I want us to offer a round air cylinder with position sensors for people who build small handling machines. They use it to push, clamp or eject parts. Today they buy cylinder, fittings and sensors separately and lose an hour matching them, so ours comes ready to connect. It's 20 mm bore and 50 mm stroke to ISO 6432: M22x1.5 on both 20 mm ends, mounting faces 118 mm apart, G1/8 ports 8.2 mm from those faces, an M8 rod thread 20 mm long, and an 8 mm rear pivot pin in a 16 mm bracket. At the rod it must take an 8 mm tongue; the customer has the 8 mm pin. Air comes through 6 mm tube, fitted without tools and leaving in whatever direction suits.

It runs at up to 10 bar. At 6 bar it should push 9 kg straight up at 200 mm/s on no more than half its theoretical force, and reach 750 mm/s with half a kilo on it. The machine guides the load and throttles the air. Surroundings get to 60 °C, and nobody will ever oil it. There's 40 mm from the barrel's axis to the cover on the port side, tubes included. Keep it under 320 g. The two sensors must be adjustable along the whole stroke without opening the cylinder, show a light, switch 100 mA at 24 V DC, and end in three-pin M8 plugs on short leads.

Plan on 20,000 a year at a works cost under €20 complete. We're a pneumatics components maker with bar lathes and moulding presses. We don't weld, and our presses won't reliably fill a long plastic wall thinner than half a millimetre.

---

**What the air and the load ask**

A 20 mm piston has 314 mm² behind it and, with an 8 mm rod, 264 mm² in front. At 6 bar that gives 188 N out and 158 N in; at 10 bar, 314 N and 264 N. Nine kilograms weigh 88 N, which is 47% of the push. The same load lifted on the return stroke would take 56%, so the rating holds for pushing only.

Stopping is the harder case. With about 0.1 kg of rod, piston and rod end, 9 kg at 0.2 m/s carries ½ × 9.1 × 0.2² = 0.18 J, and half a kilogram at 0.75 m/s carries ½ × 0.6 × 0.75² = 0.17 J. I design the end buffers for 0.2 J.

**Closing a thin tube without welding**

The standard puts the mounting faces 118 mm apart. Two caps of 16 mm leave 86 mm of barrel. Their spigots take 8 mm each, and a 20 mm piston in the remaining 70 mm leaves exactly 50 mm of stroke.

The barrel is drawn stainless 304, 21.3 mm outside with a 0.65 mm wall. At 10 bar the hoop stress is 1 × 10 / 0.65 = 15 MPa. Ordinary steel would shield the magnet from the sensors.

Threaded caps lose: a 1 mm pitch thread is about 0.6 mm deep and would use up the wall, so the tube would have to be about twice as thick. Tie rods lose because they stand where the sensors must slide and turn. I roll a bead 0.6 mm deep into a groove in each cap. It bears on π/4 × (19.95² − 18.8²) = 35 mm², so 314 N gives 9 MPa. An O-ring inboard of each bead seals the joint. The price is that the cylinder can't be reopened.

The caps are aluminium 6061-T6, turned from bar, milled and anodised. They weigh about 70 g together. In steel they would weigh about 200 g and take the unit past 400 g. The rear cap's end is milled to a lug 15.8 mm wide, with a wrapped bush for the pivot pin.

**One moulding for seal, guide and buffer**

Separate seals, guide rings, magnet holder and buffer discs would mean more tools and more bench time. The cost aim decides for two identical piston halves, back to back. Each is a turned aluminium carrier with polyurethane moulded on. That one shot forms the sealing lip (20.6 mm free, in a 20 mm bore), a 19.8 mm guide face, half of the magnet's pocket and eight buffer pads. Air passes between the pads, so it reaches the piston's face when the rod starts from its end.

An M5 nut with thread locker clamps the halves against the rod's shoulder. The relief behind its thread is only 3.9 mm across, or 11.9 mm². A torque of 2 N m gives roughly 2 kN, which is 167 MPa, or about 230 MPa with twist. Annealed 303 yields near 240 MPa, so besides a controlled torque the rod needs cold-drawn bar of a stated higher yield.

**A rod that nobody oils**

The rod is stainless 303, ground to 7.97 mm. Fully out, the fork's eye stands 235 mm from the rear pivot. Taken as a pinned 8 mm bar over that length, it buckles at π² × 193,000 × 201 / 235² = 6.9 kN, against 314 N.

It runs in an oil-filled sintered bronze bush 12 mm long; the piston is the second support. Bore, lips and rod are greased at assembly. There is no separate wear band, so the machine's guide has to carry every side load.

The spanner flats end 0.5 mm outside the nose when the rod is in, and the wiper lies 1.5 mm inside it. That 2 mm keeps the flats off the lip when the rear buffer gives, by an estimated 0.8 mm.

The fork is free-cutting steel, turned from 16 mm square bar, milled and zinc plated. A thin nut locks it on the rod.

**Turning the tubes under the cover**

A straight fitting with this tube grip would end about 29 mm from the axis. The remaining 11 mm is too little for a 6 mm tube to turn in without kinking. An elbow brings the highest point to 11.5 + 16 + 5.7 = 33.2 mm, with its oval release button turned upright, and stays there whichever way it swivels.

A nickel-plated brass stud seals in the port on a coated R1/8 taper thread. The acetal elbow turns on an O-ring inside it. A brass liner, pressed in from below, stiffens the plastic spigot; its head, under a step in the stud, holds the elbow against π/4 × 6.5² × 1 = 33 N at 10 bar.

A toothed spring ring grips the tube, and a blue ring releases it. The brass sleeve that retains them sees π/4 × 7.9² × 1 = 49 N. A plain press fit would relax in warm plastic, so the sleeve has a barb that catches in a moulded groove.

The narrowest air passage is about 3 mm across. At 750 mm/s the cylinder draws 314 × 750 = 236 cm³/s, which passes there at about 33 m/s.

**Sensors that slide**

A barrel with slots in an extruded profile would hold the sensors, but it wouldn't be round and would add metal along the whole length. I use two moulded nylon clamps instead. Each goes anywhere on the barrel, at any angle, and has a T-slot for its switch.

The switch is a potted board with a magnetoresistive sensor, a 24 V output and a yellow LED. The output is designed to latch off above about 190 mA. A small screw locks the switch, and a steel plate under its head spreads 250 N over the slot's nylon lips.

As delivered, the front switch signals the last 6 mm of the outward stroke and the rear one a position near mid-stroke. Slid to within 4 mm of the rear cap, the rear one signals the rod fully in. The two cable ends stand 5 mm apart as delivered, so the front lead's first bend has a radius of only about 3 mm, one cable diameter. That is too tight even for a fixed lead: the rear clamp must be delivered near the rear cap instead, which leaves about 30 mm.

**Fitting a plug inside an M8 thread**

Between the shroud's 5.5 mm bore and the root of the M8 thread there is only 0.64 mm for two walls. The plastic gets 0.38 mm, which our presses can't fill. The shroud is therefore moulded thick and turned down. The brass coupling keeps about 0.2 mm under its thread.

**Building and servicing it**

The piston halves and magnet go on the rod first. The front cap, with bush and seal, slides over the rod; barrel and rear cap follow. The ports are aligned, both beads rolled and the unit leak tested. Fork, clamps, switches and elbows come last, and all of these can be replaced. A worn cylinder is replaced whole.

**Check against the brief**

- Interfaces, bore and stroke: met, but for the rod thread. The faces are 118 mm apart and the stroke is 50 mm. The fork's 8.2 mm gap and 8 mm eye take the tongue and pin. The rod's 20 mm of M8 include a 2.5 mm relief behind the thread, so only 17.5 mm are threaded; the thread must grow, or the buyer must be asked to agree.
- 9 kg on half the force: met when pushing, 47% at 6 bar.
- 200 mm/s with 9 kg, and 750 mm/s with 0.5 kg: to be tested. The energies are 0.18 and 0.17 J, but the buffers' 0.2 J is an estimate.
- 10 bar: to be proved by a leak test at 15 bar. The barrel's 15 MPa is far below 304's yield of about 205 MPa. The bead's 9 MPa is bearing only; its resistance to unrolling under repeated pressure must still be worked out.
- 60 °C: to be tested, above all the elbow's groove, where the wall is 0.65 mm, the creep under the liner's barbs, and the switch at full current.
- No oiling: provided for by grease and the oil-filled bush; life to be tested.
- 40 mm to the cover: met, 33.2 mm.
- Under 320 g: met on an estimate of 275 g, to be confirmed on the scales.
- Sensors: travel, light and plugs met; 100 mA at 24 V to be tested.
- Tubes: met, fitted by hand, with elbows that swivel all round.
- 20,000 a year: suits the moulds, the heading tools and bar turning.
- €20: not costed; bought parts and our own machine and bench times must be priced before release. The rolled joints, the identical piston halves and the moulded clamps serve it.

design.py (build123d, millimetres) builds the pieces and their assembly, and ends with product, the parts list, where each made piece names the folder of its shop programs. Its other words: bodies: what moves as one, the first standing still; joins: how the copies of a body hold; joints: a tree, each at 0 in the pose drawn; holds_by: the pair that keeps a setting, or hand, or load; stops: copies that meet at the end of a range; cables: drawn only; order: each copy with the way it comes from, and how far; show: about six seconds of the product at work; bends: pressed aside as the other moves; part_of: the larger machine; in_place: wound, tied or threaded where it sits; yearly: how many are made in a year; spec: the ratings, loads, sizes and flows of such a product; drives: what moves each axis; tools: tool points with their payload. Part 1 of 2:

FILE: design.py
"""Round air cylinder, ISO 6432, 20 x 50, with clevis, two push-in elbows and two position switches."""

from math import cos, radians, sin, sqrt, tan

from build123d import *


# Cylinder; its mounting faces are those of ISO 6432
BORE, STROKE = 20, 50
BARREL_D, BARREL_L = 21.3, 86
MOUTH_D, MOUTH_L = 20.9, 1.1  # the barrel's lead-in, wider than piston lips and cap O-rings
CAP_D, CAP_L = 27, 16
NOSE_D, NOSE_L, NOSE_PITCH, NOSE_CHAMFER = 22, 20, 1.5, 1.1  # M22 x 1.5 on nose and lug
THREAD_TURNS, THREAD_DEPTH, THREAD_ROOT, THREAD_ANGLE = 11, 0.92, 0.25, 60  # ISO 68 profile
LUG_W, COLLAR_L = 15.8, 7  # the lug is 16 d13
PIVOT_D, PIVOT_AT = 8, 17  # from the lug's end
PIVOT_BUSH_D, PIVOT_BUSH_L = 10, 15  # ISO 3547 wrapped bush
EDGE = 0.4
SPIGOT_D, SPIGOT_L, SPIGOT_LEAD = 19.95, 8, 0.7
BEAD_AT, BEAD_R, BEAD_DEPTH = 2.4, 1.5, 0.6  # rolled joint, from the cap's shoulder
CAP_RING = (17, 1.5)  # O-ring, bore and cord
CAP_GROOVE_D, CAP_GROOVE_AT, CAP_GROOVE_W = 17.6, 4.5, 2
AIRWAY_D, REAR_AIRWAY_L = 9.5, 18
PORT_D, PORT_PITCH, PORT_DRILL = 9.728, 0.907, 8.8  # G1/8, ISO 228
PORT_AT, PORT_FLAT = 8.2, 11.5  # from the mounting face; from the axis
PORT_MOUTH_D, PORT_TAPPED, PORT_DRILLED = 10.2, 7, 9.8
BUSH_D, BUSH_L, BUSH_PRESS = 12, 12, 0.04  # pressed in on a mandrel, which leaves the bore at 8 H7
SEAL_D, SEAL_SEAT_L = 14, 7
SEAL_SUNK = 1.5  # the wiper lies so deep in the nose, clear of the rod's flats when the rear buffer gives
SEAL_GROOVE_D, SEAL_GROOVE_AT, SEAL_GROOVE_W = 15.2, 1.5, 2
LIP_PRESS = 0.2  # the rod seal's lips are drawn this far into rod and seat

# Rod and piston; the piston's lengths count from its middle
ROD_D, ROD_PLAY = 8, 0.03
ROD_THREAD_L, ROD_PITCH, ROD_NECK_D, ROD_NECK_L = 20, 1.25, 6.2, 2.5  # M8, ISO 6432
ROD_FLATS, ROD_FLATS_L, ROD_PROUD = 7, 3.5, 4
SEAT_D, SEAT_L = 6, 7.5  # the piston's seat on the rod
STUB_D, STUB_L, STUB_PITCH, STUB_NECK_D, STUB_NECK_L = 5, 16, 0.8, 3.9, 2  # M5
PISTON_HALF = 10
HUB_D, HUB_L, DISH_D = 10, 5, 13
PISTON_RING, PISTON_VEE = (6, 1), 1  # O-ring, squeezed onto the rod by the carriers' chamfers
RIM_D, RIM_FROM, RIM_TO = 16, 3.8, 7.6
MAGNET_D, MAGNET_BORE, MAGNET_L = 17.5, 12, 5
KNOBS, KNOB_D, KNOB_H, KNOB_PRESS = 4, 1.6, 0.5, 0.2
GUIDE_D = 19.8  # the moulded guide face runs up to the lip's root
LIP_D, LIP_TIP_D, LIP_T, LIP_AT, LIP_ROOT = 20.6, 20.2, 0.6, 8.4, 6.8
PADS, PAD_R, PAD_W, PAD_H, PAD_ARC = 8, 7.5, 1.7, 1, 24  # buffers

# Clevis, ISO 8140 and DIN 71752, 8 x 16; its eye is empty, the pin comes with what it drives
FORK_W, FORK_L, FORK_EDGE = 16, 42, 0.5
FORK_GAP, FORK_ROOT = 8.2, 16  # 8 B11
EYE_D, EYE_AT = 8, 32
EYE_COAT = 0.02  # room for the zinc, which leaves the eye at 8 H9
SHANK_D, SHANK_L, SHANK_CONE = 14, 12, 2.5
FORK_TIP_D, FORK_TIP_CONE, FORK_CORNERS = 13, 3.5, 23

# Nuts: thread, flats, height
LOCK_NUT = (8, 13, 4)
PISTON_NUT, CLAMP_NUT = (5, 8, 4.7), (2.5, 5, 2)
NYLON_FOOT_D, NYLON_TOP_D, NYLON_H = 4.7, 4, 0.75  # the clamp nut's locking collar

# Push-in elbow for 6 mm tube, ISO 14743; lengths along the tube count from the port's axis
TUBE_BORE, ELBOW_WAY = 6.2, 3
STUD_FLATS, STUD_HEX_AT, STUD_TOP = 10, 2.5, 6.5  # heights above the port's face
STUD_TAPER, STUD_GAUGE, STUD_THREAD_L, STUD_THREAD_DEPTH, STUD_THREAD_ANGLE = 1 / 16, 4.5, 6.5, 0.581, 55  # R1/8, ISO 7-1
STUD_L = 5.5  # screwed in a turn past hand tight, it seals on its coated flanks and needs no shoulder
STUD_BORE, STUD_STEP_D, STUD_STEP_L = 6.5, 7.5, 1.5
SWIVEL_GROOVE_D, SWIVEL_GROOVE_AT, SWIVEL_GROOVE_W = 8.2, 3.4, 1.6
ELBOW_RING = (6, 1.2)  # O-ring
ELBOW_RISE, ELBOW_D, ELBOW_L = 16, 10.5, 12
ELBOW_NECK_D, ELBOW_SWELL = 7.8, (3, 5)
ELBOW_COLLAR_D, ELBOW_COLLAR_L = 9.6, 2.5
SWIVEL_PLAY, SWIVEL_LEAD = 0.2, 0.6
LINER_D, LINER_PRESS, LINER_L, LINER_HEAD_D = 4.7, 0.08, 18, 7.3
LINER_BARBS, LINER_BARB_D, LINER_BARB_L = (14, 16.5), 5, 1.5  # they hold the elbow against 33 N at 10 bar
TUBE_STOP, TUBE_SEAT_AT, TUBE_SEAT_D = 3.4, 5.2, 7.9  # the tube squeezes its O-ring by 21%
BACK_AT, BACK_D, BACK_L, BACK_FLOOR, BACK_FLOOR_D = 6.8, 8.7, 1.8, 0.5, 7
GRAB_D, GRAB_RIM_D, GRAB_T, GRAB_ROOM = 8.8, 8.1, 0.12, 0.3
TEETH, TOOTH_W, TOOTH_ROOT, TOOTH_BEND_R, TOOTH_ANGLE, TOOTH_TIP = 6, 1.5, 3.9, 0.5, 50, 0.9
SLEEVE_D, SLEEVE_PRESS, SLEEVE_BARB_D, SLEEVE_BARB_L = 8.9, 0.1, 9.3, 1.4  # the barb catches in a moulded groove
SLEEVE_BORE, SLEEVE_ROOM_D, SLEEVE_ROOM_L = 7.4, 8.1, 1.3
SLEEVE_RIM_D, SLEEVE_RIM_L = 10.2, 0.6
BUTTON_LONG, BUTTON_WIDE, BUTTON_T, BUTTON_TRAVEL = 11.4, 9.8, 1.4, 0.8
RELEASE_BORE, RELEASE_D, RELEASE_BARB_D, FINGERS, SLIT_W = 6.1, 7.2, 8, 6, 1
RELEASE_NOSE_D, RELEASE_NOSE_AT, RELEASE_NOSE_L = 6.7, -0.2, 0.7

# Switch for a T-slot of size 8, which is 6.6 wide; x runs toward its lead, z up from its underside
CASE_FROM, CASE_TO, CASE_W, CASE_H = -13, 12.5, 6.4, 4.1
NECK_W, NECK_H = 4.5, 6.5
CASE_WALL, ROOM_H, TUNNEL_FROM, TUNNEL_D = 0.85, 3, 7.7, 3.5
LOCK_AT, LOCK_HEAD_D, LOCK_HEAD_H, LOCK_KEY, LOCK_SOCKET_L = 2, 6, 1.4, 1.5, 0.9
LOCK_D, LOCK_PITCH, LOCK_L, LOCK_RELIEF = 2, 0.4, 3.7, 0.4  # tightened to 0.1 N m
BOSS_D, BOSS_FLOOR = 3.2, 0.5  # the screw's hole is blind
PLATE_L, PLATE_W, PLATE_T, PLATE_HOLE = 6.4, 7.4, 0.4, 2.2  # spreads the screw's 250 N over 17 mm2 of the slot's lips
SHOE_AT, SHOE_L, SHOE_W, SHOE_H = 8.5, 6, 5.2, 1
PEG_AT, PEG_L, PEG_W, PEG_H = 6.4, 1.2, 2.6, 2
LENS_AT, LENS_HEAD_D, LENS_HEAD_H = -3.4, 3.8, 0.9
LENS_D, GLUE_PLAY = 2.4, 0.2
BOARD_FROM, BOARD_TO, BOARD_W, BOARD_T, BOARD_Z = -11.3, 8.6, 4.5, 0.8, 0.5
LEDGE_TO, VENT_W = -10.8, 3.2
SENSOR_AT, PART_ROW, TRANSISTOR_ROW, LAMP_ROW = 5.25, 0.95, 0.98, 0.4
PART_ROOM = {"U": (3.3, 2.6, 0.9), "Q": (1.3, 0.85, 1.2), "D": (1.6, 0.7, 0.9), "C": (1.6, 0.7, 0.6), "R": (1.6, 0.7, 0.5)}
BOARD_PARTS = {  # x, y and turn
    "U1": (SENSOR_AT, 0, 0), "Q1": (-4.95, -TRANSISTOR_ROW, 180), "Q2": (-9.2, TRANSISTOR_ROW, 180), "Q3": (-8.85, -TRANSISTOR_ROW, 0),
    "Q4": (-2.95, -TRANSISTOR_ROW, 180), "D1": (LENS_AT, LAMP_ROW, 180), "D2": (-0.4, 1.35, 0), "D3": (-5.95, 1.05, -90),
    "C1": (-0.5, 0, 180), "C2": (-8.2, 0, 180), "R1": (0, -1.42, 0), "R2": (-10.4, PART_ROW, -90), "R3": (-7.55, PART_ROW, 0),
    "R4": (-7.2, -PART_ROW, 180), "R5": (-10.05, -PART_ROW, -90), "R6": (-1.9, PART_ROW, -90)}
WIRE_AT, WIRE_PITCH, WIRE_HOLE, JACKET_END = 7.6, 1.2, 0.6, 8.5
FERRULE_D, FERRULE_L = 3.3, 2.5  # as crimped
LEAD_D, LEAD_Z = 2.9, 3.5
CORE_D = 0.6

# Switch clamp; its lugs point along x
BAND_W, BAND_T = 8, 1.3
SADDLE_L, SADDLE_T, SADDLE_FROM, SADDLE_TO = 19, 1.6, 18, 100
RAIL_ANGLE, RAIL_W, RAIL_H, RAIL_EDGE = 68, 12.5, 6.3, 0.8
RAIL_FLOOR, SLOT_PLAY, GRIP_LAND = 0.7, 0.2, 5.5
HEAD_LUG_REACH, HEAD_LUG_TO, NUT_LUG_REACH, NUT_LUG_TO = 19.5, 5.5, 21, 7.7
CLAMP_SLIT, LUG_EDGE, RIB_T, RIB_H = 2, 1.2, 1.2, 6.5
CLAMP_SCREW_AT, CLAMP_SCREW_L, CLAMP_HEAD_D, CLAMP_KEY = 15.5, 12, 4.5, 2
CLAMP_HOLE, NUT_SEAT = 2.9, 3
LABEL_L, LABEL_FROM, LABEL_TO, LABEL_T = 9, 3.8, 8.5, 0.2
DRAFT = 0.6

# Plug, M8 x 1 with three pins, IEC 61076-2-104; lengths count from its tip
INSERT_D, INSERT_RIM_D, INSERT_RIM_L = 6.25, 6.8, 1.2
SHROUD_MOUTH_D, SHROUD_BORE, SHROUD_FLOOR_D, SHROUD_L = 5.9, 5.5, 5.38, 7.5  # takes a socket's nose of 5.3
INSERT_L, KEY_AT, KEY_W, KEY_D = 16, 14.3, 0.9, 5.4
SHROUD_STOCK_TO = 8.5  # the shroud is moulded as thick as its rim so far, for the melt to fill it, and then turned down
PIN_D, PIN_CIRCLE, PIN_FROM, PIN_TO, PIN_COLLAR_D, PIN_COLLAR_AT, PIN_COLLAR_L = 1, 3.4, 1.5, 18.5, 1.4, 9, 0.6
CUP_L, JACKET_FROM = 1.6, 24  # the solder cups stand free behind the insert
PIN_ANGLES = (0, 90, 180)  # pins 1, 4 and 3
COUPLING_THREAD, COUPLING_PITCH, COUPLING_BORE = 8, 1, 6.35  # shroud and coupling share the 0.6 between the shroud's bore and the thread's root
KNURL_D, KNURL_FROM, KNURL_TO = 9.2, 6.3, 12.2
COUPLING_FLOAT = 1  # bare insert behind the coupling, on which the body's mould shuts
GRIP_D, GRIP_TO, WAIST_D, WAIST_TO = 8.5, 22, 7.4, 32
RELIEF_D, TAIL_D, PLUG_L = 7, 6, 41
GRIP_GROOVES, GRIP_GROOVE_R = (15.5, 18, 20.5), 0.35
RELIEF_GROOVES, RELIEF_GROOVE_W, RELIEF_GROOVE_D = (33.5, 36, 38.5), 1, 4.8

# Cable tie
TIE_W, TIE_T, TIE_HEAD, TIE_HEAD_H = 2.5, 0.9, 4.5, 3.6

# Places along the axis, from the tip of the rod when it is in
AXIS_Z = CAP_D / 2
NOSE_X = ROD_THREAD_L + ROD_PROUD
BARREL_X = NOSE_X + NOSE_L + CAP_L
END_X = BARREL_X + BARREL_L + CAP_L + NOSE_L
PISTON_X = BARREL_X + BARREL_L - SPIGOT_L - PISTON_HALF
NOSE_THREAD_L = THREAD_TURNS * NOSE_PITCH
PORT_Z = NOSE_L + PORT_AT
CAP_SHOULDER = NOSE_L + CAP_L
CAP_END = CAP_SHOULDER + SPIGOT_L
SEAL_GROOVE_Z, BUSH_Z = SEAL_SUNK + SEAL_GROOVE_AT, SEAL_SUNK + SEAL_SEAT_L
ROD_SHOULDER = PISTON_X - HUB_L
ROD_L = ROD_SHOULDER + STUB_L
BEAD_HALF = sqrt(BEAD_R**2 - (BEAD_R - BEAD_DEPTH) ** 2)
STUD_TIP_D = PORT_D - STUD_GAUGE * STUD_TAPER
STUD_NECK_D = STUD_TIP_D + STUD_THREAD_L * STUD_TAPER
LINER_AT, LINER_HEAD_H = -ELBOW_RISE - STUD_L, STUD_STEP_L - SWIVEL_PLAY / 2
SWIVEL_TIP = LINER_AT + LINER_HEAD_H
SWIVEL_SHOULDER = STUD_TOP + SWIVEL_PLAY / 2 - ELBOW_RISE
GRAB_AT = BACK_AT + BACK_L
SLEEVE_AT = GRAB_AT + GRAB_ROOM
SLEEVE_L = ELBOW_L + SLEEVE_RIM_L - SLEEVE_AT
SWITCH_R = BARREL_D / 2 + RAIL_FLOOR + SLOT_PLAY
BOARD_TOP = BOARD_Z + BOARD_T
LOCK_TOP, LOCK_FLOOR = NECK_H - LOCK_RELIEF, BOARD_TOP + BOSS_FLOOR
LOCK_TAPPED = LOCK_FLOOR + 1.5 * LOCK_PITCH
FERRULE_AT = CASE_TO - CASE_WALL - FERRULE_L

ROD_OUT, CLEVIS_ON, CLEVIS_ROLL, NUT_ROLL, PORT_ROLL = 3, 12, 10, 40, 59
ELBOW_SWINGS = (-119, 138)  # from the rearward direction
CLAMPS = ((74.5, 19, 1), (104.5, 40, -1))  # place, angle of the slot, way of the lead
PLUGS = (((126.5, -144, KNURL_D / 2), 196, 0), ((153.8, -138.7, 3.65), 172.5, 8.5))  # tip, heading, rise
TIES = (((102, -32, 10), -50, -25), ((156, -94, 3.4), -59, 45), ((201, -173, 3.4), -64, 45))  # middle, heading, tilt


def half_section(*corners, plane=Plane.XZ):
    """The face to revolve, from its corners as (diameter, length)."""
    with BuildSketch(plane) as face:
        with BuildLine():
            Polyline(*[(d / 2, z) for d, z in corners], close=True)
        make_face()
    return face.sketch


def port_section():
    """G1/8 port in a cap's flat."""
    mouth = Plane((0, -PORT_FLAT, PORT_Z))
    return half_section(
        (0, 0), (PORT_MOUTH_D, 0), (PORT_D, (PORT_MOUTH_D - PORT_D) / 2), (PORT_D, PORT_TAPPED), (PORT_DRILL, PORT_TAPPED),
        (PORT_DRILL, PORT_DRILLED), (0, PORT_DRILLED), plane=mouth)


def thread_turn():
    """One turn of the groove of the right-hand M22 x 1.5 thread."""
    root, over = NOSE_D - 2 * THREAD_DEPTH, NOSE_D + 0.1
    mouth = THREAD_ROOT + (over - root) * tan(radians(THREAD_ANGLE / 2))
    with BuildPart() as groove:
        with BuildLine() as path:
            Helix(NOSE_PITCH, NOSE_PITCH, NOSE_D / 2)
        sweep(half_section((root, -THREAD_ROOT / 2), (over, -mouth / 2), (over, mouth / 2), (root, THREAD_ROOT / 2)), path.line, is_frenet=True)
    return groove.part


def cap_body():
    """What both caps share: threaded end, body with its port, and the spigot for the barrel."""
    groove, turn = CAP_SHOULDER + CAP_GROOVE_AT, thread_turn()
    with BuildPart() as cap:
        revolve(half_section(
            (0, 0), (NOSE_D - 2 * NOSE_CHAMFER, 0), (NOSE_D, NOSE_CHAMFER), (NOSE_D, NOSE_L),
            (CAP_D - 2 * EDGE, NOSE_L), (CAP_D, NOSE_L + EDGE), (CAP_D, CAP_SHOULDER - EDGE), (CAP_D - 2 * EDGE, CAP_SHOULDER),
            (SPIGOT_D, CAP_SHOULDER), (SPIGOT_D, groove), (CAP_GROOVE_D, groove), (CAP_GROOVE_D, groove + CAP_GROOVE_W),
            (SPIGOT_D, groove + CAP_GROOVE_W), (SPIGOT_D, CAP_END - SPIGOT_LEAD), (SPIGOT_D - 2 * EDGE, CAP_END), (0, CAP_END)), Axis.Z)
        with Locations((0, 0, CAP_SHOULDER + BEAD_AT)):
            Torus(BORE / 2 - BEAD_DEPTH + BEAD_R, BEAD_R, mode=Mode.SUBTRACT)
        for k in range(-1, THREAD_TURNS):
            with Locations((0, 0, k * NOSE_PITCH)):
                add(turn, mode=Mode.SUBTRACT)
        split(bisect_by=Plane.XZ.offset(PORT_FLAT), keep=Keep.BOTTOM)
        revolve(port_section(), Axis((0, 0, PORT_Z), (0, 1, 0)), mode=Mode.SUBTRACT)
    return cap.part


def make_front_cap():
    bush_end = BUSH_Z + BUSH_L
    with BuildPart() as cap:
        add(cap_body())
        revolve(half_section(
            (0, 0), (SEAL_D + 2 * EDGE, 0), (SEAL_D, EDGE), (SEAL_D, SEAL_GROOVE_Z), (SEAL_GROOVE_D, SEAL_GROOVE_Z),
            (SEAL_GROOVE_D, SEAL_GROOVE_Z + SEAL_GROOVE_W), (SEAL_D, SEAL_GROOVE_Z + SEAL_GROOVE_W), (SEAL_D, BUSH_Z),
            (BUSH_D + EDGE, BUSH_Z), (BUSH_D, BUSH_Z + EDGE), (BUSH_D, bush_end), (AIRWAY_D, bush_end),
            (AIRWAY_D, CAP_END - EDGE), (AIRWAY_D + 2 * EDGE, CAP_END), (0, CAP_END)), Axis.Z, mode=Mode.SUBTRACT)
    return cap.part


def make_rear_cap():
    floor = CAP_END - REAR_AIRWAY_L
    with BuildPart() as cap:
        add(cap_body())
        revolve(half_section(
            (0, floor - AIRWAY_D / 2 * tan(radians(20))), (AIRWAY_D, floor), (AIRWAY_D, CAP_END - EDGE),
            (AIRWAY_D + 2 * EDGE, CAP_END), (0, CAP_END)), Axis.Z, mode=Mode.SUBTRACT)
        with BuildSketch():
            with GridLocations(LUG_W + CAP_D, 0, 2, 1):
                Rectangle(CAP_D, CAP_D)
        extrude(amount=CAP_SHOULDER - COLLAR_L, mode=Mode.SUBTRACT)
        with Locations(*[Plane((side * LUG_W / 2, 0, PIVOT_AT), z_dir=(side, 0, 0)) for side in (1, -1)]):
            CounterSinkHole(PIVOT_BUSH_D / 2, PIVOT_BUSH_D / 2 + EDGE, LUG_W, 90)
    return cap.part


def make_barrel(rolled=True):
    """The tube; its two beads are rolled into the caps after fitting."""
    wall = (BARREL_D - BORE) / 2
    with BuildPart() as barrel:
        revolve(half_section(
            (MOUTH_D, 0), (BARREL_D, 0), (BARREL_D, BARREL_L), (MOUTH_D, BARREL_L), (BORE, BARREL_L - MOUTH_L), (BORE, MOUTH_L)), Axis.Z)
        for z in (BEAD_AT, BARREL_L - BEAD_AT) if rolled else ():
            for r, mode in ((BORE / 2, Mode.ADD), (BARREL_D / 2, Mode.SUBTRACT)):
                with BuildSketch(Plane.XZ):
                    with BuildLine():
                        ThreePointArc((r, z - BEAD_HALF), (r - BEAD_DEPTH, z), (r, z + BEAD_HALF))
                        Polyline((r, z + BEAD_HALF), (r + wall / 2, z), (r, z - BEAD_HALF))
                    make_face()
                revolve(axis=Axis.Z, mode=mode)
    return barrel.part


def make_rod():
    running, seat, seat_end = ROD_D - ROD_PLAY, SEAT_D - ROD_PLAY, ROD_SHOULDER + SEAT_L
    with BuildPart() as rod:
        revolve(half_section(
            (0, 0), (ROD_NECK_D, 0), (ROD_D, (ROD_D - ROD_NECK_D) / 2), (ROD_D, ROD_THREAD_L - ROD_NECK_L),
            (ROD_NECK_D, ROD_THREAD_L - ROD_NECK_L), (ROD_NECK_D, ROD_THREAD_L), (running - 2 * EDGE, ROD_THREAD_L),
            (running, ROD_THREAD_L + 2 * EDGE), (running, ROD_SHOULDER), (seat, ROD_SHOULDER), (seat, seat_end - EDGE),
            (seat - 2 * EDGE, seat_end), (STUB_NECK_D, seat_end), (STUB_NECK_D, seat_end + STUB_NECK_L),
            (STUB_D, seat_end + STUB_NECK_L), (STUB_D, ROD_L - (STUB_D - STUB_NECK_D) / 2), (STUB_NECK_D, ROD_L), (0, ROD_L)), Axis.Z)
        with BuildSketch(Plane.XY.offset(ROD_THREAD_L)):
            with GridLocations(0, ROD_FLATS + ROD_D, 1, 2):
                Rectangle(ROD_D, ROD_D)
        extrude(amount=ROD_FLATS_L, mode=Mode.SUBTRACT)
    return rod.part


def bush(bore, outside, length):
    with BuildPart() as ring:
        with BuildSketch():
            Circle(outside / 2)
            Circle(bore / 2, mode=Mode.SUBTRACT)
        extrude(amount=length)
        chamfer(ring.edges().filter_by(GeomType.CIRCLE), 0.3)
    return ring.part


def make_rod_bush(stock=0):
    """Its chamfers end in small lands, which spare the punches."""
    bore, outside = ROD_D - stock, BUSH_D + BUSH_PRESS + stock
    end = [(bore, EDGE), (ROD_D + EDGE, EDGE), (ROD_D + 2 * EDGE, 0), (BUSH_D - 2 * EDGE, 0), (BUSH_D - EDGE / 2, EDGE), (outside, EDGE)]
    with BuildPart() as ring:
        revolve(half_section(*end, *[(d, BUSH_L - z) for d, z in reversed(end)]), Axis.Z)
    return ring.part


def make_pivot_bush():
    return bush(PIVOT_D, PIVOT_BUSH_D + BUSH_PRESS, PIVOT_BUSH_L)


def make_rod_seal():
    """Wiper lip and retaining bead in front, a U-cup toward the pressure."""
    lip, heel, back = ROD_D - 2 * LIP_PRESS, ROD_D + LIP_PRESS, SEAL_SEAT_L - 0.3
    bead, bead_from, bead_to = SEAL_GROOVE_D - 0.2, SEAL_GROOVE_AT, SEAL_GROOVE_AT + SEAL_GROOVE_W
    middle, cup_floor, lip_t = (ROD_D + SEAL_D) / 2, 4.3, 0.9
    with BuildPart() as seal:
        revolve(half_section(
            (lip, 0), (lip + 2 * LIP_T, 0), (middle - 0.8, 1), (middle + 0.4, 1), (middle + 1, EDGE), (SEAL_D, EDGE),
            (SEAL_D, bead_from), (bead, bead_from), (bead, bead_to - 1), (SEAL_D, bead_to), (SEAL_D, cup_floor),
            (SEAL_D + 2 * LIP_PRESS, back - EDGE), (SEAL_D, back), (SEAL_D + 2 * LIP_PRESS - 2 * lip_t, back),
            (middle + 0.8, cup_floor), (middle - 0.8, cup_floor), (lip + 2 * lip_t, back), (ROD_D, back), (lip, back - EDGE),
            (heel, cup_floor), (heel, bead_from), (lip, EDGE)), Axis.Z)
    return seal.part


def make_piston_carrier():
    with BuildPart() as carrier:
        revolve(half_section(
            (SEAT_D + 2 * PISTON_VEE, 0), (HUB_D, 0), (HUB_D, RIM_FROM - 1), (HUB_D + 2, RIM_FROM), (RIM_D, RIM_FROM), (RIM_D, RIM_TO),
            (DISH_D, RIM_TO), (DISH_D, HUB_L), (SEAT_D + EDGE, HUB_L), (SEAT_D, HUB_L - EDGE / 2), (SEAT_D, PISTON_VEE)), Axis.Z)
    return carrier.part


def make_piston_seal():
    """Lip with a bevelled tip, guide face, half the magnet's pocket and the buffers, moulded onto the carrier."""
    face, pocket = PISTON_HALF - PAD_H, MAGNET_L / 2 + KNOB_H - KNOB_PRESS
    with BuildPart() as seal:
        revolve(half_section(
            (HUB_D, 0), (MAGNET_BORE, 0), (MAGNET_BORE, pocket), (MAGNET_D, pocket), (MAGNET_D, 0), (GUIDE_D - 2 * EDGE, 0),
            (GUIDE_D, 1), (GUIDE_D, LIP_ROOT), (LIP_D, LIP_AT), (LIP_TIP_D, face), (LIP_D - 2 * LIP_T, face),
            (GUIDE_D - 2 * LIP_T, LIP_ROOT), (MAGNET_D, LIP_ROOT), (MAGNET_D - EDGE, face), (DISH_D, face), (DISH_D, RIM_TO),
            (RIM_D, RIM_TO), (RIM_D, RIM_FROM), (HUB_D + 2, RIM_FROM), (HUB_D, RIM_FROM - 1)), Axis.Z)
        with BuildSketch(Plane.XY.offset(face)):
            with BuildLine(mode=Mode.PRIVATE):
                spine = CenterArc((0, 0), PAD_R, -PAD_ARC / 2, PAD_ARC)
            with PolarLocations(0, PADS):
                SlotArc(spine, PAD_W)
        extrude(amount=PAD_H)
        with BuildSketch(Plane.XY.offset(pocket)):
            with PolarLocations((MAGNET_D + MAGNET_BORE) / 4, KNOBS):
                Circle(KNOB_D / 2)
        extrude(amount=-KNOB_H)
    return seal.part


def make_ring_magnet():
    return bush(MAGNET_BORE, MAGNET_D, MAGNET_L)


def make_clevis():
    with BuildPart() as fork:
        with BuildSketch():
            RectangleRounded(FORK_W, FORK_W, FORK_EDGE)
        extrude(amount=FORK_L)
        revolve(half_section(
            (ROD_D + 2 * EDGE, 0), (SHANK_D - 2 * EDGE, 0), (SHANK_D, EDGE), (SHANK_D, SHANK_L), (FORK_CORNERS, SHANK_L + SHANK_CONE),
            (FORK_CORNERS, FORK_L - FORK_TIP_CONE), (FORK_TIP_D, FORK_L), (ROD_D, FORK_L), (ROD_D, EDGE)), Axis.Z, mode=Mode.INTERSECT)
        with BuildSketch(Plane.XY.offset(FORK_ROOT)):
            Rectangle(FORK_GAP, FORK_CORNERS)
        extrude(amount=FORK_L, mode=Mode.SUBTRACT)
        with Locations(*[Plane((side * FORK_W / 2, 0, EYE_AT), z_dir=(side, 0, 0)) for side in (1, -1)]):
            CounterSinkHole((EYE_D + EYE_COAT) / 2, (EYE_D + EDGE) / 2, FORK_W / 2, 90)
    return fork.part


def make_nut(thread, flats, height):
    corners = flats / cos(radians(30))
    cone = (corners - flats) / 2 * tan(radians(30))
    with BuildPart() as nut:
        with BuildSketch():
            RegularPolygon(flats / 2, 6, major_radius=False)
        extrude(amount=height)
        revolve(half_section(
            (thread, 0), (flats - 0.1, 0), (corners + 0.1, cone), (corners + 0.1, height - cone), (flats - 0.1, height),
            (thread, height)), Axis.Z, mode=Mode.INTERSECT)
    return nut.part


def make_clamp_nut():
    thread, _, height = CLAMP_NUT
    with BuildPart() as nut:
        add(make_nut(*CLAMP_NUT))
        revolve(half_section((thread, height), (NYLON_FOOT_D, height), (NYLON_TOP_D, height + NYLON_H), (thread, height + NYLON_H)), Axis.Z)
    return nut.part


def make_o_ring(bore, cord):
    with BuildPart() as ring:
        Torus((bore + cord) / 2, cord / 2)
    return ring.part


def make_elbow_stud():
    corners, step = STUD_FLATS + 2, STUD_STEP_L - STUD_L
    groove_to = SWIVEL_GROOVE_AT + SWIVEL_GROOVE_W
    with BuildPart() as stud:
        with BuildSketch(Plane.XY.offset(-STUD_L)):
            RegularPolygon(STUD_FLATS / 2, 6, major_radius=False)
        extrude(amount=STUD_L + STUD_TOP)
        revolve(half_section(
            (STUD_STEP_D, -STUD_L), (STUD_TIP_D - 3 * EDGE, -STUD_L), (STUD_TIP_D + EDGE * STUD_TAPER, EDGE - STUD_L),
            (STUD_NECK_D, STUD_THREAD_L - STUD_L), (STUD_NECK_D, STUD_HEX_AT), (corners, STUD_HEX_AT + EDGE), (corners, STUD_TOP - 1.5 * EDGE),
            (STUD_FLATS - EDGE, STUD_TOP), (STUD_BORE + EDGE, STUD_TOP), (STUD_BORE, STUD_TOP - EDGE / 2),
            (STUD_BORE, groove_to), (SWIVEL_GROOVE_D, groove_to), (SWIVEL_GROOVE_D, SWIVEL_GROOVE_AT),
            (STUD_BORE, SWIVEL_GROOVE_AT), (STUD_BORE, step), (STUD_STEP_D, step)), Axis.Z, mode=Mode.INTERSECT)
    return stud.part


def elbow_airway(fitted=True):
    """The liner's seat, and the way on to the corner."""
    floor, top = LINER_L + SWIVEL_PLAY, ELBOW_WAY / 2 + EDGE - LINER_AT
    bites = [corner for z in LINER_BARBS if fitted for corner in ((LINER_D, z - EDGE / 2), (LINER_BARB_D, z), (LINER_D, z + LINER_BARB_L))]
    with BuildPart() as airway:
        revolve(half_section(
            (0, 0), (LINER_D, 0), *bites, (LINER_D, floor), (ELBOW_WAY + 0.1, floor), (ELBOW_WAY, top), (0, top),
            plane=Plane.XZ.shift_origin((0, 0, LINER_AT))), Axis.Z)
    return airway.part


def make_elbow_body(fitted=True):
    """The tube's socket lies along x, with a groove for the guide sleeve's barb; a seamless spigot swivels in the stud.

    The liner's seat is moulded plain, and its barbs bite into it.
    """
    collar, spigot = SWIVEL_SHOULDER + ELBOW_COLLAR_L, STUD_BORE - SWIVEL_PLAY
    catch, groove_d = SLEEVE_AT + SLEEVE_BARB_L, SLEEVE_BARB_D - SLEEVE_PRESS
    groove = [(SLEEVE_D, SLEEVE_AT), (groove_d, SLEEVE_AT + EDGE), (groove_d, catch), (SLEEVE_D, catch + EDGE / 2)]
    with BuildPart() as body:
        revolve(half_section(
            (0, SWIVEL_TIP), (spigot - EDGE, SWIVEL_TIP), (spigot, SWIVEL_TIP + SWIVEL_LEAD), (spigot, SWIVEL_SHOULDER),
            (ELBOW_COLLAR_D, SWIVEL_SHOULDER), (ELBOW_COLLAR_D, collar - EDGE), (ELBOW_NECK_D, collar),
            (ELBOW_NECK_D, ELBOW_NECK_D / 2), (0, ELBOW_NECK_D / 2)), Axis.Z)
        fillet(body.edges().sort_by(Axis.Z)[-1], 1.5)
        revolve(half_section(
            (0, 0), (ELBOW_NECK_D - EDGE, 0), (ELBOW_NECK_D - EDGE, ELBOW_SWELL[0]), (ELBOW_D, ELBOW_SWELL[1]),
            (ELBOW_D, ELBOW_L), (0, ELBOW_L), plane=Plane.YX), Axis.X)
        revolve(half_section(
            (0, 0), (ELBOW_WAY - 0.1, 0), (ELBOW_WAY + EDGE, TUBE_STOP), (TUBE_BORE, TUBE_STOP), (TUBE_BORE, TUBE_SEAT_AT),
            (TUBE_SEAT_D, TUBE_SEAT_AT), (TUBE_SEAT_D, BACK_AT), (SLEEVE_D, BACK_AT), *groove, (SLEEVE_D, ELBOW_L), (0, ELBOW_L),
            plane=Plane.YX), Axis.X, mode=Mode.SUBTRACT)
        add(elbow_airway(fitted), mode=Mode.SUBTRACT)
    return body.part


def slits(fingers, start, end):
    """The blades that part a sleeve into fingers."""
    with BuildPart() as blades:
        with BuildSketch(Plane.XY.offset(start)):
            with PolarLocations(0, fingers // 2, angular_range=180):
                Rectangle(SLEEVE_D, SLIT_W)
        extrude(amount=end - start)
    return blades.part


def make_elbow_liner():
    """Pressed in last, it carries a side load on the tube, and its head keeps the elbow captive under the stud's step."""
    outside, (first, last) = LINER_D + LINER_PRESS, LINER_BARBS
    with BuildPart() as liner:
        revolve(half_section(
            (ELBOW_WAY, 0), (LINER_HEAD_D, 0), (LINER_HEAD_D, LINER_HEAD_H - EDGE / 2), (LINER_HEAD_D - EDGE, LINER_HEAD_H), (outside, LINER_HEAD_H),
            (outside, first), (LINER_BARB_D, first), (outside, first + LINER_BARB_L), (outside, last), (LINER_BARB_D, last),
            (LINER_D - EDGE, LINER_L), (ELBOW_WAY, LINER_L)), Axis.Z)
    return liner.part


def make_back_ring():
    """Keeps the tube's O-ring off the teeth, and carries the grab ring's rim."""
    with BuildPart() as ring:
        revolve(half_section(
            (TUBE_BORE, 0), (BACK_D, 0), (BACK_D, BACK_L), (GRAB_RIM_D, BACK_L), (BACK_FLOOR_D, BACK_FLOOR), (TUBE_BORE, BACK_FLOOR)), Axis.Z)
    return ring.part


def make_grab_ring():
    """Its teeth lean the way the tube goes in; the narrow rim lies free, and twists as they open."""
    with BuildPart(mode=Mode.PRIVATE) as tooth:
        with BuildSketch(Plane.YZ.offset(TOOTH_ROOT)) as root:
            Rectangle(TOOTH_W, GRAB_T, align=(Align.CENTER, Align.MIN))
        revolve(axis=Axis((TOOTH_ROOT, 0, -TOOTH_BEND_R), (0, -1, 0)), revolution_arc=TOOTH_ANGLE)
        extrude(tooth.faces().sort_by(Axis.X)[0], TOOTH_TIP)
        extrude(root.sketch, EDGE)
    with BuildPart() as ring:
        with BuildSketch():
            Circle(GRAB_D / 2)
            Circle(GRAB_RIM_D / 2, mode=Mode.SUBTRACT)
        extrude(amount=GRAB_T)
        with PolarLocations(0, TEETH):
            add(tooth.part)
    return ring.part


def make_guide_sleeve():
    outside, rim = SLEEVE_D + SLEEVE_PRESS, SLEEVE_L - SLEEVE_RIM_L
    with BuildPart() as sleeve:
        revolve(half_section(
            (SLEEVE_ROOM_D, 0), (GRAB_D, 0), (SLEEVE_BARB_D, EDGE), (SLEEVE_BARB_D, SLEEVE_BARB_L), (outside, SLEEVE_BARB_L), (outside, rim),
            (SLEEVE_RIM_D, rim), (SLEEVE_RIM_D, SLEEVE_L), (SLEEVE_BORE + EDGE, SLEEVE_L), (SLEEVE_BORE, SLEEVE_L - EDGE),
            (SLEEVE_BORE, SLEEVE_ROOM_L), (SLEEVE_ROOM_D, SLEEVE_ROOM_L)), Axis.Z)
    return sleeve.part


def make_release_ring():
    """Oval button on a slit sleeve; its nose lifts the teeth off the tube with 0.3 of its travel to spare."""
    barb, button = SLEEVE_ROOM_L, SLEEVE_L + BUTTON_TRAVEL
    with BuildPart() as ring:
        with BuildSketch(Plane.XY.offset(button)):
            Ellipse(BUTTON_LONG / 2, BUTTON_WIDE / 2)
        extrude(amount=BUTTON_T)
        fillet(ring.edges().sort_by(Axis.Z)[-1], EDGE)
        revolve(half_section(
            (TUBE_BORE, RELEASE_NOSE_AT), (RELEASE_NOSE_D, RELEASE_NOSE_AT), (RELEASE_D, RELEASE_NOSE_AT + RELEASE_NOSE_L),
            (RELEASE_BARB_D, barb - EDGE / 2), (RELEASE_BARB_D, barb), (RELEASE_D, barb), (RELEASE_D, button), (0, button),
            (0, barb), (RELEASE_BORE, barb)), Axis.Z)
        with Locations((0, 0, button + BUTTON_T)):
            CounterSinkHole(RELEASE_BORE / 2, TUBE_BORE / 2 + EDGE, counter_sink_angle=90)
        add(slits(FINGERS, RELEASE_NOSE_AT, button), mode=Mode.SUBTRACT)
    return ring.part


def make_switch_clamp():
    """A band with a T-slot on its saddle, drawn shut by a screw through two lugs."""
    seat, floor, rib_end = BARREL_D / 2, SWITCH_R - SLOT_PLAY, HEAD_LUG_REACH - LUG_EDGE - 0.1
    rail = Plane.XY.rotated((0, 0, RAIL_ANGLE))
    outward = (Align.MIN, Align.CENTER)
    with BuildPart() as clamp:
        with BuildSketch():
            with BuildLine():
                arc = CenterArc((0, 0), seat + SADDLE_T, SADDLE_FROM, SADDLE_TO - SADDLE_FROM)
                Polyline(arc @ 1, (0, 0), arc @ 0)
            make_face()
        extrude(amount=SADDLE_L / 2, taper=DRAFT)
        with BuildSketch(rail):
            Rectangle(SWITCH_R + CASE_H, CASE_W + SLOT_PLAY + 2 * SADDLE_T, align=outward)
            with Locations((SWITCH_R + CASE_H, 0)):
                RectangleRounded(RAIL_H - CASE_H, RAIL_W, RAIL_EDGE, align=outward)
        extrude(amount=SADDLE_L / 2, taper=DRAFT)
        with BuildSketch(rail):
            with BuildLine():
                Polyline((floor, -CASE_W / 2), (SWITCH_R + CASE_H + RAIL_EDGE, -CASE_W / 2),
                         (SWITCH_R + CASE_H + RAIL_EDGE, SLOT_PLAY - RAIL_W / 2), (floor, -CASE_W / 2 - SADDLE_T), close=True)
            make_face()
        extrude(amount=BAND_W / 2 - RIB_T, dir=(0, 0, 1))
        with BuildSketch():
            Circle(seat + BAND_T)
        extrude(amount=BAND_W / 2, taper=DRAFT)
        for reach, height, side in ((HEAD_LUG_REACH, HEAD_LUG_TO, Align.MIN), (NUT_LUG_REACH, NUT_LUG_TO, Align.MAX)):
            with BuildSketch():
                RectangleRounded(reach, height, LUG_EDGE, align=(Align.MIN, side))
            extrude(amount=BAND_W / 2, taper=DRAFT)
        with BuildSketch(Plane.XY.offset(BAND_W / 2 - RIB_T)):
            with BuildLine():
                Polyline((seat - 2, HEAD_LUG_TO - 1), (rib_end, HEAD_LUG_TO - 1), (rib_end, HEAD_LUG_TO + 1),
                         (seat - 1, HEAD_LUG_TO + RIB_H), close=True)
            make_face()
        extrude(amount=RIB_T)
        with BuildSketch(rail):
            with Locations((floor, 0)):
                Rectangle(CASE_H + SLOT_PLAY, CASE_W + SLOT_PLAY, align=outward)
                Rectangle(2 * RAIL_H, NECK_W + SLOT_PLAY, align=outward)
        extrude(amount=SADDLE_L / 2, taper=-DRAFT, mode=Mode.SUBTRACT)
        with BuildSketch():
            Rectangle(2 * NUT_LUG_REACH, CLAMP_SLIT, align=outward)
        extrude(amount=SADDLE_L / 2, taper=-DRAFT, mode=Mode.SUBTRACT)
        revolve(half_section(
            (0, 0), (BARREL_D, 0), (BARREL_D, GRIP_LAND / 2), (BARREL_D + SLOT_PLAY, SADDLE_L / 2), (0, SADDLE_L / 2)), Axis.Z, mode=Mode.SUBTRACT)
        mirror(about=Plane.XY)
        with BuildSketch(Plane.XZ):
            with Locations((CLAMP_SCREW_AT, 0)):
                Circle(CLAMP_HOLE / 2)
        extrude(amount=NUT_LUG_TO, both=True, mode=Mode.SUBTRACT)
        with BuildSketch(Plane.XZ.offset(NUT_SEAT)):
            with Locations((CLAMP_SCREW_AT, 0)):
                RegularPolygon((CLAMP_NUT[1] + SLOT_PLAY / 2) / 2, 6, major_radius=False, rotation=30)
        extrude(amount=NUT_LUG_TO, taper=-DRAFT, mode=Mode.SUBTRACT)
    return clamp.part


def make_clamp_screw():
    thread = CLAMP_NUT[0]
    with BuildPart() as screw:
        revolve(half_section(
            (0, -CLAMP_SCREW_L), (thread - 0.6, -CLAMP_SCREW_L), (thread, 0.3 - CLAMP_SCREW_L), (thread, 0), (CLAMP_HEAD_D, 0),
            (CLAMP_HEAD_D, thread - 0.25), (CLAMP_HEAD_D - 0.5, thread), (0, thread)), Axis.Z)
        with BuildSketch(Plane.XY.offset(thread)):
            RegularPolygon(CLAMP_KEY / 2, 6, major_radius=False)
        extrude(amount=-1.4, mode=Mode.SUBTRACT)
    return screw.part


def strip(x_from, x_to, width, z=0, corner=0):
    """A rectangle along x, at the height z."""
    with BuildSketch(Plane.XY.offset(z)) as face:
        with Locations(((x_from + x_to) / 2, 0)):
            Rectangle(x_to - x_from, width)
        if corner:
            fillet(face.vertices(), corner)
    return face.sketch


def along_lead(d, x):
    """A circle round the lead's axis, at x."""
    with BuildSketch(Plane.YZ.offset(x)) as face:
        with Locations((0, LEAD_Z)):
            Circle(d / 2)
    return face.sketch


def switch_room():
    """The hollow of the switch case: the board's room, and the tunnel in which the lead ends.

    The board lies on the screw's boss and on two ledges. Resin goes in at the tunnel, passes the boss on both sides,
    and drives the air out between the ledges.
    """
    with BuildPart() as room:
        extrude(strip(CASE_FROM + CASE_WALL, CASE_TO - CASE_WALL, CASE_W - 2 * CASE_WALL), ROOM_H)
        extrude(strip(TUNNEL_FROM, CASE_TO - CASE_WALL, TUNNEL_D), LEAD_Z)
        extrude(along_lead(TUNNEL_D, TUNNEL_FROM), CASE_TO - CASE_WALL - TUNNEL_FROM)
        with BuildSketch(Plane.XY.offset(BOARD_TOP)):
            with Locations(((CASE_FROM + LEDGE_TO) / 2, 0)):
                Rectangle(LEDGE_TO - CASE_FROM, CASE_W)
                Rectangle(LEDGE_TO - CASE_FROM, VENT_W, mode=Mode.SUBTRACT)
            with Locations((LOCK_AT, 0)):
                Circle(BOSS_D / 2)
        extrude(amount=ROOM_H, mode=Mode.SUBTRACT)
        with BuildSketch():
            with Locations(((CASE_FROM + BOARD_FROM - GLUE_PLAY / 2) / 2, 0)):
                Rectangle(BOARD_FROM - GLUE_PLAY / 2 - CASE_FROM, CASE_W)
                Rectangle(BOARD_FROM - CASE_FROM, VENT_W, mode=Mode.SUBTRACT)
        extrude(amount=BOARD_TOP, mode=Mode.SUBTRACT)
    return room.part


def make_switch_case(tapped=True):
    with BuildPart() as case:
        extrude(strip(CASE_FROM, CASE_TO, CASE_W, corner=0.8), CASE_H, taper=DRAFT)
        extrude(strip(CASE_FROM + EDGE, CASE_TO - 0.1, NECK_W, CASE_H, corner=0.6), NECK_H - CASE_H)
        extrude(strip(LOCK_AT - (PLATE_L + SLOT_PLAY) / 2, LOCK_AT + (PLATE_L + SLOT_PLAY) / 2, CASE_W, NECK_H), -LOCK_RELIEF, mode=Mode.SUBTRACT)
        add(switch_room(), mode=Mode.SUBTRACT)
        extrude(along_lead(LEAD_D, CASE_TO), -CASE_WALL, mode=Mode.SUBTRACT)
        with BuildSketch(Plane.XY.offset(NECK_H)):
            with GridLocations(2 * PEG_AT, 0, 2, 1):
                Rectangle(PEG_L, PEG_W)
        extrude(amount=-PEG_H - SLOT_PLAY, mode=Mode.SUBTRACT)
        with Locations((LOCK_AT, 0, LOCK_TOP)):
            Hole((LOCK_D - LOCK_PITCH) / 2, LOCK_TOP - LOCK_FLOOR)
            if tapped:
                Hole(LOCK_D / 2, LOCK_TOP - LOCK_TAPPED)
        with Locations((LENS_AT, 0)):
            Hole(LENS_D / 2)
    return case.part


def make_switch_shoe():
    """Rides on the slot's lips, so that the switch slides without tipping."""
    with BuildPart() as shoe:
        extrude(strip(-SHOE_L / 2, SHOE_L / 2, SHOE_W, corner=0.6), SHOE_H)
        fillet(shoe.edges().group_by(Axis.Z)[-1], EDGE)
        with BuildSketch():
            with Locations((PEG_AT - SHOE_AT, 0)):
                Rectangle(PEG_L - GLUE_PLAY, PEG_W - GLUE_PLAY)
        extrude(amount=-PEG_H)
        chamfer(shoe.edges().group_by(Axis.Z)[0], 0.3)
    return shoe.part


def make_switch_lens():
    shank, foot = LENS_D - GLUE_PLAY, ROOM_H - NECK_H
    with BuildPart() as lens:
        revolve(half_section(
            (0, foot), (shank - EDGE, foot), (shank, foot + EDGE), (shank, 0), (LENS_HEAD_D, 0), (LENS_HEAD_D, LENS_HEAD_H),
            (0, LENS_HEAD_H)), Axis.Z)
        fillet(lens.edges().sort_by(Axis.Z)[-1], 0.3)
    return lens.part


def make_switch_screw():
    with BuildPart() as screw:
        revolve(half_section(
            (0, -LOCK_L), (LOCK_D - 1.5 * EDGE, -LOCK_L), (LOCK_D, EDGE - LOCK_L), (LOCK_D, 0), (LOCK_HEAD_D, 0),
            (LOCK_HEAD_D, LOCK_HEAD_H - EDGE), (LOCK_HEAD_D - 2 * EDGE, LOCK_HEAD_H), (0, LOCK_HEAD_H)), Axis.Z)
        with BuildSketch(Plane.XY.offset(LOCK_HEAD_H)):
            RegularPolygon(LOCK_KEY / 2, 6, major_radius=False)
        extrude(amount=-LOCK_SOCKET_L, mode=Mode.SUBTRACT)
    return screw.part


def make_lock_plate():
    """Bridges the slot under the screw's head; the notch in the case's neck keeps it from turning."""
    with BuildPart() as plate:
        with BuildSketch():
            RectangleRounded(PLATE_L, PLATE_W, EDGE)
            Circle(PLATE_HOLE / 2, mode=Mode.SUBTRACT)
        extrude(amount=PLATE_T)
    return plate.part


def make_lead_ferrule():
    """Crimped on the jacket and cast in, it bears on the case's end wall and takes a pull off the cores."""
    with BuildPart() as ferrule:
        extrude(along_lead(FERRULE_D, FERRULE_AT), FERRULE_L)
        extrude(along_lead(LEAD_D, FERRULE_AT), FERRULE_L, mode=Mode.SUBTRACT)
    return ferrule.part


def make_switch_board():
    with BuildPart() as board:
        extrude(strip(BOARD_FROM, BOARD_TO, BOARD_W), BOARD_T)
    return board.part


def make_potting():
    """Clear resin, poured under vacuum, fills the case round board, parts, jacket and ferrule."""
    with BuildPart() as resin:
        add(switch_room())
        extrude(strip(BOARD_FROM, BOARD_TO, BOARD_W, BOARD_Z), BOARD_T, mode=Mode.SUBTRACT)
        for name, (x, y, turn) in BOARD_PARTS.items():
            with Locations(Location((x, y, BOARD_TOP), turn)):
                Box(*PART_ROOM[name[0]], align=(Align.CENTER, Align.CENTER, Align.MIN), mode=Mode.SUBTRACT)
        extrude(along_lead(LEAD_D, JACKET_END), CASE_TO - JACKET_END, mode=Mode.SUBTRACT)
        add(make_lead_ferrule(), mode=Mode.SUBTRACT)
    return resin.part


def make_label():
    with BuildPart() as label:
        extrude(strip(-LABEL_L / 2, LABEL_L / 2, LABEL_TO - LABEL_FROM, corner=0.5), LABEL_T)
    return label.part


PIN_PLACES = [(PIN_CIRCLE / 2 * cos(radians(a)), PIN_CIRCLE / 2 * sin(radians(a))) for a in PIN_ANGLES]

def make_plug_insert(turned=True):
    """Shroud, and a carrier for the pins with a groove that keys the body."""
    pin, rim_to = make_plug_pin(), INSERT_RIM_L if turned else SHROUD_STOCK_TO
    with BuildPart() as insert:
        revolve(half_section(
            (SHROUD_MOUTH_D, 0), (INSERT_RIM_D - EDGE, 0), (INSERT_RIM_D, EDGE), (INSERT_RIM_D, rim_to), (INSERT_D, rim_to),
            (INSERT_D, KEY_AT), (KEY_D, KEY_AT), (KEY_D, KEY_AT + KEY_W), (INSERT_D, KEY_AT + KEY_W), (INSERT_D, INSERT_L), (0, INSERT_L),
            (0, SHROUD_L), (SHROUD_FLOOR_D, SHROUD_L), (SHROUD_BORE, EDGE)), Axis.Z)
        with Locations(*PIN_PLACES):
            add(pin, mode=Mode.SUBTRACT)
    return insert.part


def make_plug_pin(cup=True):
    with BuildPart() as pin:
        revolve(half_section(
            (0, PIN_FROM), (PIN_D / 2, PIN_FROM), (PIN_D, PIN_FROM + EDGE), (PIN_D, PIN_COLLAR_AT), (PIN_COLLAR_D, PIN_COLLAR_AT),
            (PIN_COLLAR_D, PIN_COLLAR_AT + PIN_COLLAR_L), (PIN_D, PIN_COLLAR_AT + PIN_COLLAR_L), (PIN_D, PIN_TO), (0, PIN_TO)), Axis.Z)
        if cup:
            with Locations((0, 0, PIN_TO)):
                Hole(CORE_D / 2, CUP_L)
    return pin.part


def make_plug_coupling():
    with BuildPart() as coupling:
        revolve(half_section(
            (COUPLING_BORE, INSERT_RIM_L), (COUPLING_THREAD - COUPLING_PITCH, INSERT_RIM_L), (COUPLING_THREAD, INSERT_RIM_L + COUPLING_PITCH / 2),
            (COUPLING_THREAD, KNURL_FROM), (KNURL_D - 2 * EDGE, KNURL_FROM), (KNURL_D, KNURL_FROM + EDGE), (KNURL_D, KNURL_TO - EDGE),
            (KNURL_D - 2 * EDGE, KNURL_TO), (COUPLING_BORE, KNURL_TO)), Axis.Z)
    return coupling.part


def plug_wiring():
    """The end of the lead in the plug: its jacket, and three cores that run straight into the solder cups."""
    with BuildPart() as wiring:
        with BuildSketch(Plane.XY.offset(PIN_TO - CUP_L)):
            with Locations(*PIN_PLACES):
                Circle(CORE_D / 2)
        extrude(amount=CUP_L)
        for x, y in PIN_PLACES:
            with BuildSketch(Plane.XY.offset(PIN_TO)):
                with Locations((x, y)):
                    Circle(CORE_D / 2)
            way = Vector(-x / 2, -y / 2, JACKET_FROM - PIN_TO)
            extrude(amount=way.length, dir=way)
        with BuildSketch(Plane.XY.offset(JACKET_FROM)):
            Circle(LEAD_D / 2)
        extrude(amount=PLUG_L - JACKET_FROM)
    return wiring.part


def make_plug_body():
    """Grip and ribbed strain relief, moulded over insert, solder joints and lead."""
    start, pin = KNURL_TO + COUPLING_FLOAT, make_plug_pin()
    with BuildPart() as body:
        revolve(half_section(
            (INSERT_D, start), (GRIP_D - 2 * EDGE, start), (GRIP_D, start + EDGE), (GRIP_D, GRIP_TO), (GRIP_D - 2 * EDGE, GRIP_TO + 1),
            (WAIST_D, WAIST_TO - EDGE), (RELIEF_D, WAIST_TO), (TAIL_D, PLUG_L - EDGE), (TAIL_D - 2 * EDGE, PLUG_L), (0, PLUG_L),
            (0, INSERT_L), (INSERT_D, INSERT_L), (INSERT_D, KEY_AT + KEY_W), (KEY_D, KEY_AT + KEY_W), (KEY_D, KEY_AT), (INSERT_D, KEY_AT)), Axis.Z)
        with Locations(*[(0, 0, z) for z in GRIP_GROOVES]):
            Torus(GRIP_D / 2 + 0.1, GRIP_GROOVE_R, mode=Mode.SUBTRACT)
        with BuildSketch(Plane.XZ):
            with Locations(*[(RELIEF_GROOVE_D / 2, z) for z in RELIEF_GROOVES]):
                Rectangle(RELIEF_D, RELIEF_GROOVE_W, align=(Align.MIN, Align.CENTER))
        revolve(axis=Axis.Z, mode=Mode.SUBTRACT)
        with Locations(*PIN_PLACES):
            add(pin, mode=Mode.SUBTRACT)
        add(plug_wiring(), mode=Mode.SUBTRACT)
    return body.part


def make_cable_tie():
    """Drawn tight round two leads, its tail cut off."""
    head_at = LEAD_D + TIE_T / 2 + TIE_HEAD / 2
    with BuildPart() as tie:
        with Locations((head_at, 0)):
            Box(TIE_HEAD, TIE_HEAD_H, TIE_HEAD)
        fillet(tie.edges(), EDGE)
        with BuildSketch():
            SlotOverall(2 * (LEAD_D + TIE_T), LEAD_D + 2 * TIE_T)
            SlotOverall(2 * LEAD_D, LEAD_D, mode=Mode.SUBTRACT)
            with Locations((head_at + TIE_T / 2, TIE_T)):
                Rectangle(TIE_T, TIE_HEAD_H)
        extrude(amount=TIE_W / 2, both=True)
    return tie.part


def radial(angle):
    return Vector(0, -sin(radians(angle)), cos(radians(angle)))


def heading(angle, rise=0):
    return Vector(cos(radians(angle)) * cos(radians(rise)), sin(radians(angle)) * cos(radians(rise)), sin(radians(rise)))


def round_axis(x, angle=0, r=0):
    return Vector(x, 0, AXIS_Z) + radial(angle) * r


def on_axis(x, roll=0, way=1):
    """A piece's z along the barrel, rearward or forward, and its x turned to roll."""
    return Plane(round_axis(x), radial(roll), (way, 0, 0)).location


def point(place, *at):
    return (place * Pos(*at)).position


def direction(place, *along):
    return point(place, *along) - place.position


def lead(body, d, finish, *stations):
    """A cable through stations: a point, or a point and the way it runs there."""
    spots = [s[0] if isinstance(s, list) else Vector(s) for s in stations]
    ways = [s[1] if isinstance(s, list) else (spots[k + 1] - spots[k]).normalized() + (spots[k] - spots[k - 1]).normalized()
            for k, s in enumerate(stations)]
    return {"d": d, "finish": finish, "through": [[body, list(spot), list(way.normalized())] for spot, way in zip(spots, ways)]}


front = on_axis(NOSE_X, PORT_ROLL + 90)
rear = on_axis(END_X, PORT_ROLL - 90, -1)
halves = [on_axis(PISTON_X - ROD_OUT, 0, way) for way in (-1, 1)]
ports = [Plane(round_axis(x, PORT_ROLL, PORT_FLAT), (1, 0, 0), radial(PORT_ROLL)).location for x in (NOSE_X + PORT_Z, END_X - PORT_Z)]
elbows = [port * Pos(0, 0, ELBOW_RISE) * Rot(0, 0, -swing) for port, swing in zip(ports, ELBOW_SWINGS)]
sockets = [elbow * Plane.YZ.location for elbow in elbows]
clamps = [on_axis(x, angle + RAIL_ANGLE, -1) for x, angle, _ in CLAMPS]
clamp_screws = [clamp * Pos(CLAMP_SCREW_AT, 0, 0) * Rot(-90, 0, 0) for clamp in clamps]
switches = [Plane(round_axis(x, angle, SWITCH_R), (way, 0, 0), radial(angle)).location for x, angle, way in CLAMPS]
plugs = [Plane(tip, heading(angle + 90), heading(angle, rise)).location for tip, angle, rise in PLUGS]
ties = [Plane(middle, heading(angle + 90, tilt), heading(angle)).location for middle, angle, tilt in TIES]


def tied(k, side):
    return [point(ties[k], side * LEAD_D / 2, 0, 0), direction(ties[k], 0, 0, 1)]


LEAD_WAYS = (
    [round_axis(89.9, 23.5, 13.9), round_axis(90.4, 49, 12.2), round_axis(90.2, 60, 13.7), round_axis(92, 78, 19),
     round_axis(96.5, 91, 23), tied(0, 1), (118, -47, 7.5), (134, -62, 5), (145.5, -75, 4.4), tied(1, 1), (168.5, -112, 3.8),
     (183, -138, 3.8), (193, -156, 3.9), tied(2, 1), (210.3, -195, 2.5), (211, -221, 1.5), (204, -245, 1.5), (192, -260, 1.5),
     (176, -265.5, 1.5), (154, -262.5, 1.5), (134, -250, 1.5), (110, -226, 1.5), (94, -210, 1.5), (77, -195, 1.5),
     (68, -180, 1.5), (70.5, -166, 2.5), (78, -159, 4)],
    [round_axis(88.3, 43, 15.4), round_axis(85.8, 54, 16), round_axis(85.6, 69, 17.3), round_axis(87.5, 83, 19.5),
     round_axis(92, 92, 24), tied(0, -1), (116, -50, 5), (133, -64, 2), (144, -77.5, 2), tied(1, -1), (166.5, -114, 1.5),
     (180.5, -139, 1.5), (191.3, -158, 1.6), tied(2, -1), (207, -198, 2), (207.5, -221, 4), (200, -243, 3), (188, -258, 2.5),
     (172, -263.3, 4.2), (155, -259.5, 3.2), (138, -246, 1.5), (119, -218, 1.5), (106, -197, 2.5), (96, -175, 7),
     (93.5, -162, 11), (96, -150.5, 12), (102.5, -139, 11.5)],
)


def wiring(k):
    """One switch's lead, and its three cores at the board and at the plug."""
    switch, plug = switches[k], plugs[k]
    out, into = direction(switch, 1, 0, 0), direction(plug, 0, 0, -1)
    cables = [lead("body", LEAD_D, "#2b2e2a rubber", [point(switch, JACKET_END, 0, LEAD_Z), out], [point(switch, CASE_TO, 0, LEAD_Z), out],
                   *LEAD_WAYS[k], [point(plug, 0, 0, PLUG_L), into], [point(plug, 0, 0, JACKET_FROM), into])]
    for side, colour, (x, y) in zip((1, 0, -1), ("brown", "black", "blue"), PIN_PLACES):
        pad, jacket = point(switch, WIRE_AT, side * WIRE_PITCH, BOARD_TOP), point(switch, JACKET_END, side * CORE_D, LEAD_Z)
        cables.append(lead("body", CORE_D, f"{colour} plastic", [pad, direction(switch, 0, -side / 4, 1)], [jacket, out]))
        slant = direction(plug, x / 2, y / 2, PIN_TO - JACKET_FROM)
        cables.append(lead("body", CORE_D, f"{colour} plastic", [point(plug, x / 2, y / 2, JACKET_FROM), slant], [point(plug, x, y, PIN_TO), slant]))
    return cables


if __name__ == "__main__":
    carrier, piston_seal, cap_ring = make_piston_carrier(), make_piston_seal(), make_o_ring(*CAP_RING)
    stud, elbow_body, grab_ring, sleeve, release_ring = make_elbow_stud(), make_elbow_body(), make_grab_ring(), make_guide_sleeve(), make_release_ring()
    liner, back_ring, elbow_ring = make_elbow_liner(), make_back_ring(), make_o_ring(*ELBOW_RING)
    switch_clamp, clamp_screw, clamp_nut = make_switch_clamp(), make_clamp_screw(), make_clamp_nut()
    case, shoe, lens, switch_screw = make_switch_case(), make_switch_shoe(), make_switch_lens(), make_switch_screw()
    lock_plate, ferrule, board, potting, cable_tie = make_lock_plate(), make_lead_ferrule(), make_switch_board(), make_potting(), make_cable_tie()
    insert, pin, coupling, plug_body = make_plug_insert(), make_plug_pin(), make_plug_coupling(), make_plug_body()
    assembly = Compound(children=[
        on_axis(BARREL_X, 180) * make_barrel(),  # Barrel-1
        front * make_front_cap(),  # Front cap-1
        rear * make_rear_cap(),  # Rear cap-1
        front * Pos(0, 0, BUSH_Z) * make_rod_bush(),  # Rod bush-1
        front * Pos(0, 0, SEAL_SUNK) * make_rod_seal(),  # Rod seal-1
        rear * Pos(-PIVOT_BUSH_L / 2, 0, PIVOT_AT) * Rot(0, 90, 0) * make_pivot_bush(),  # Pivot bush-1
        *[cap * Pos(0, 0, CAP_SHOULDER + CAP_GROOVE_AT + CAP_GROOVE_W / 2) * cap_ring for cap in (front, rear)],  # Cap O-ring
        on_axis(-ROD_OUT, CLEVIS_ROLL) * make_rod(),  # Rod-1
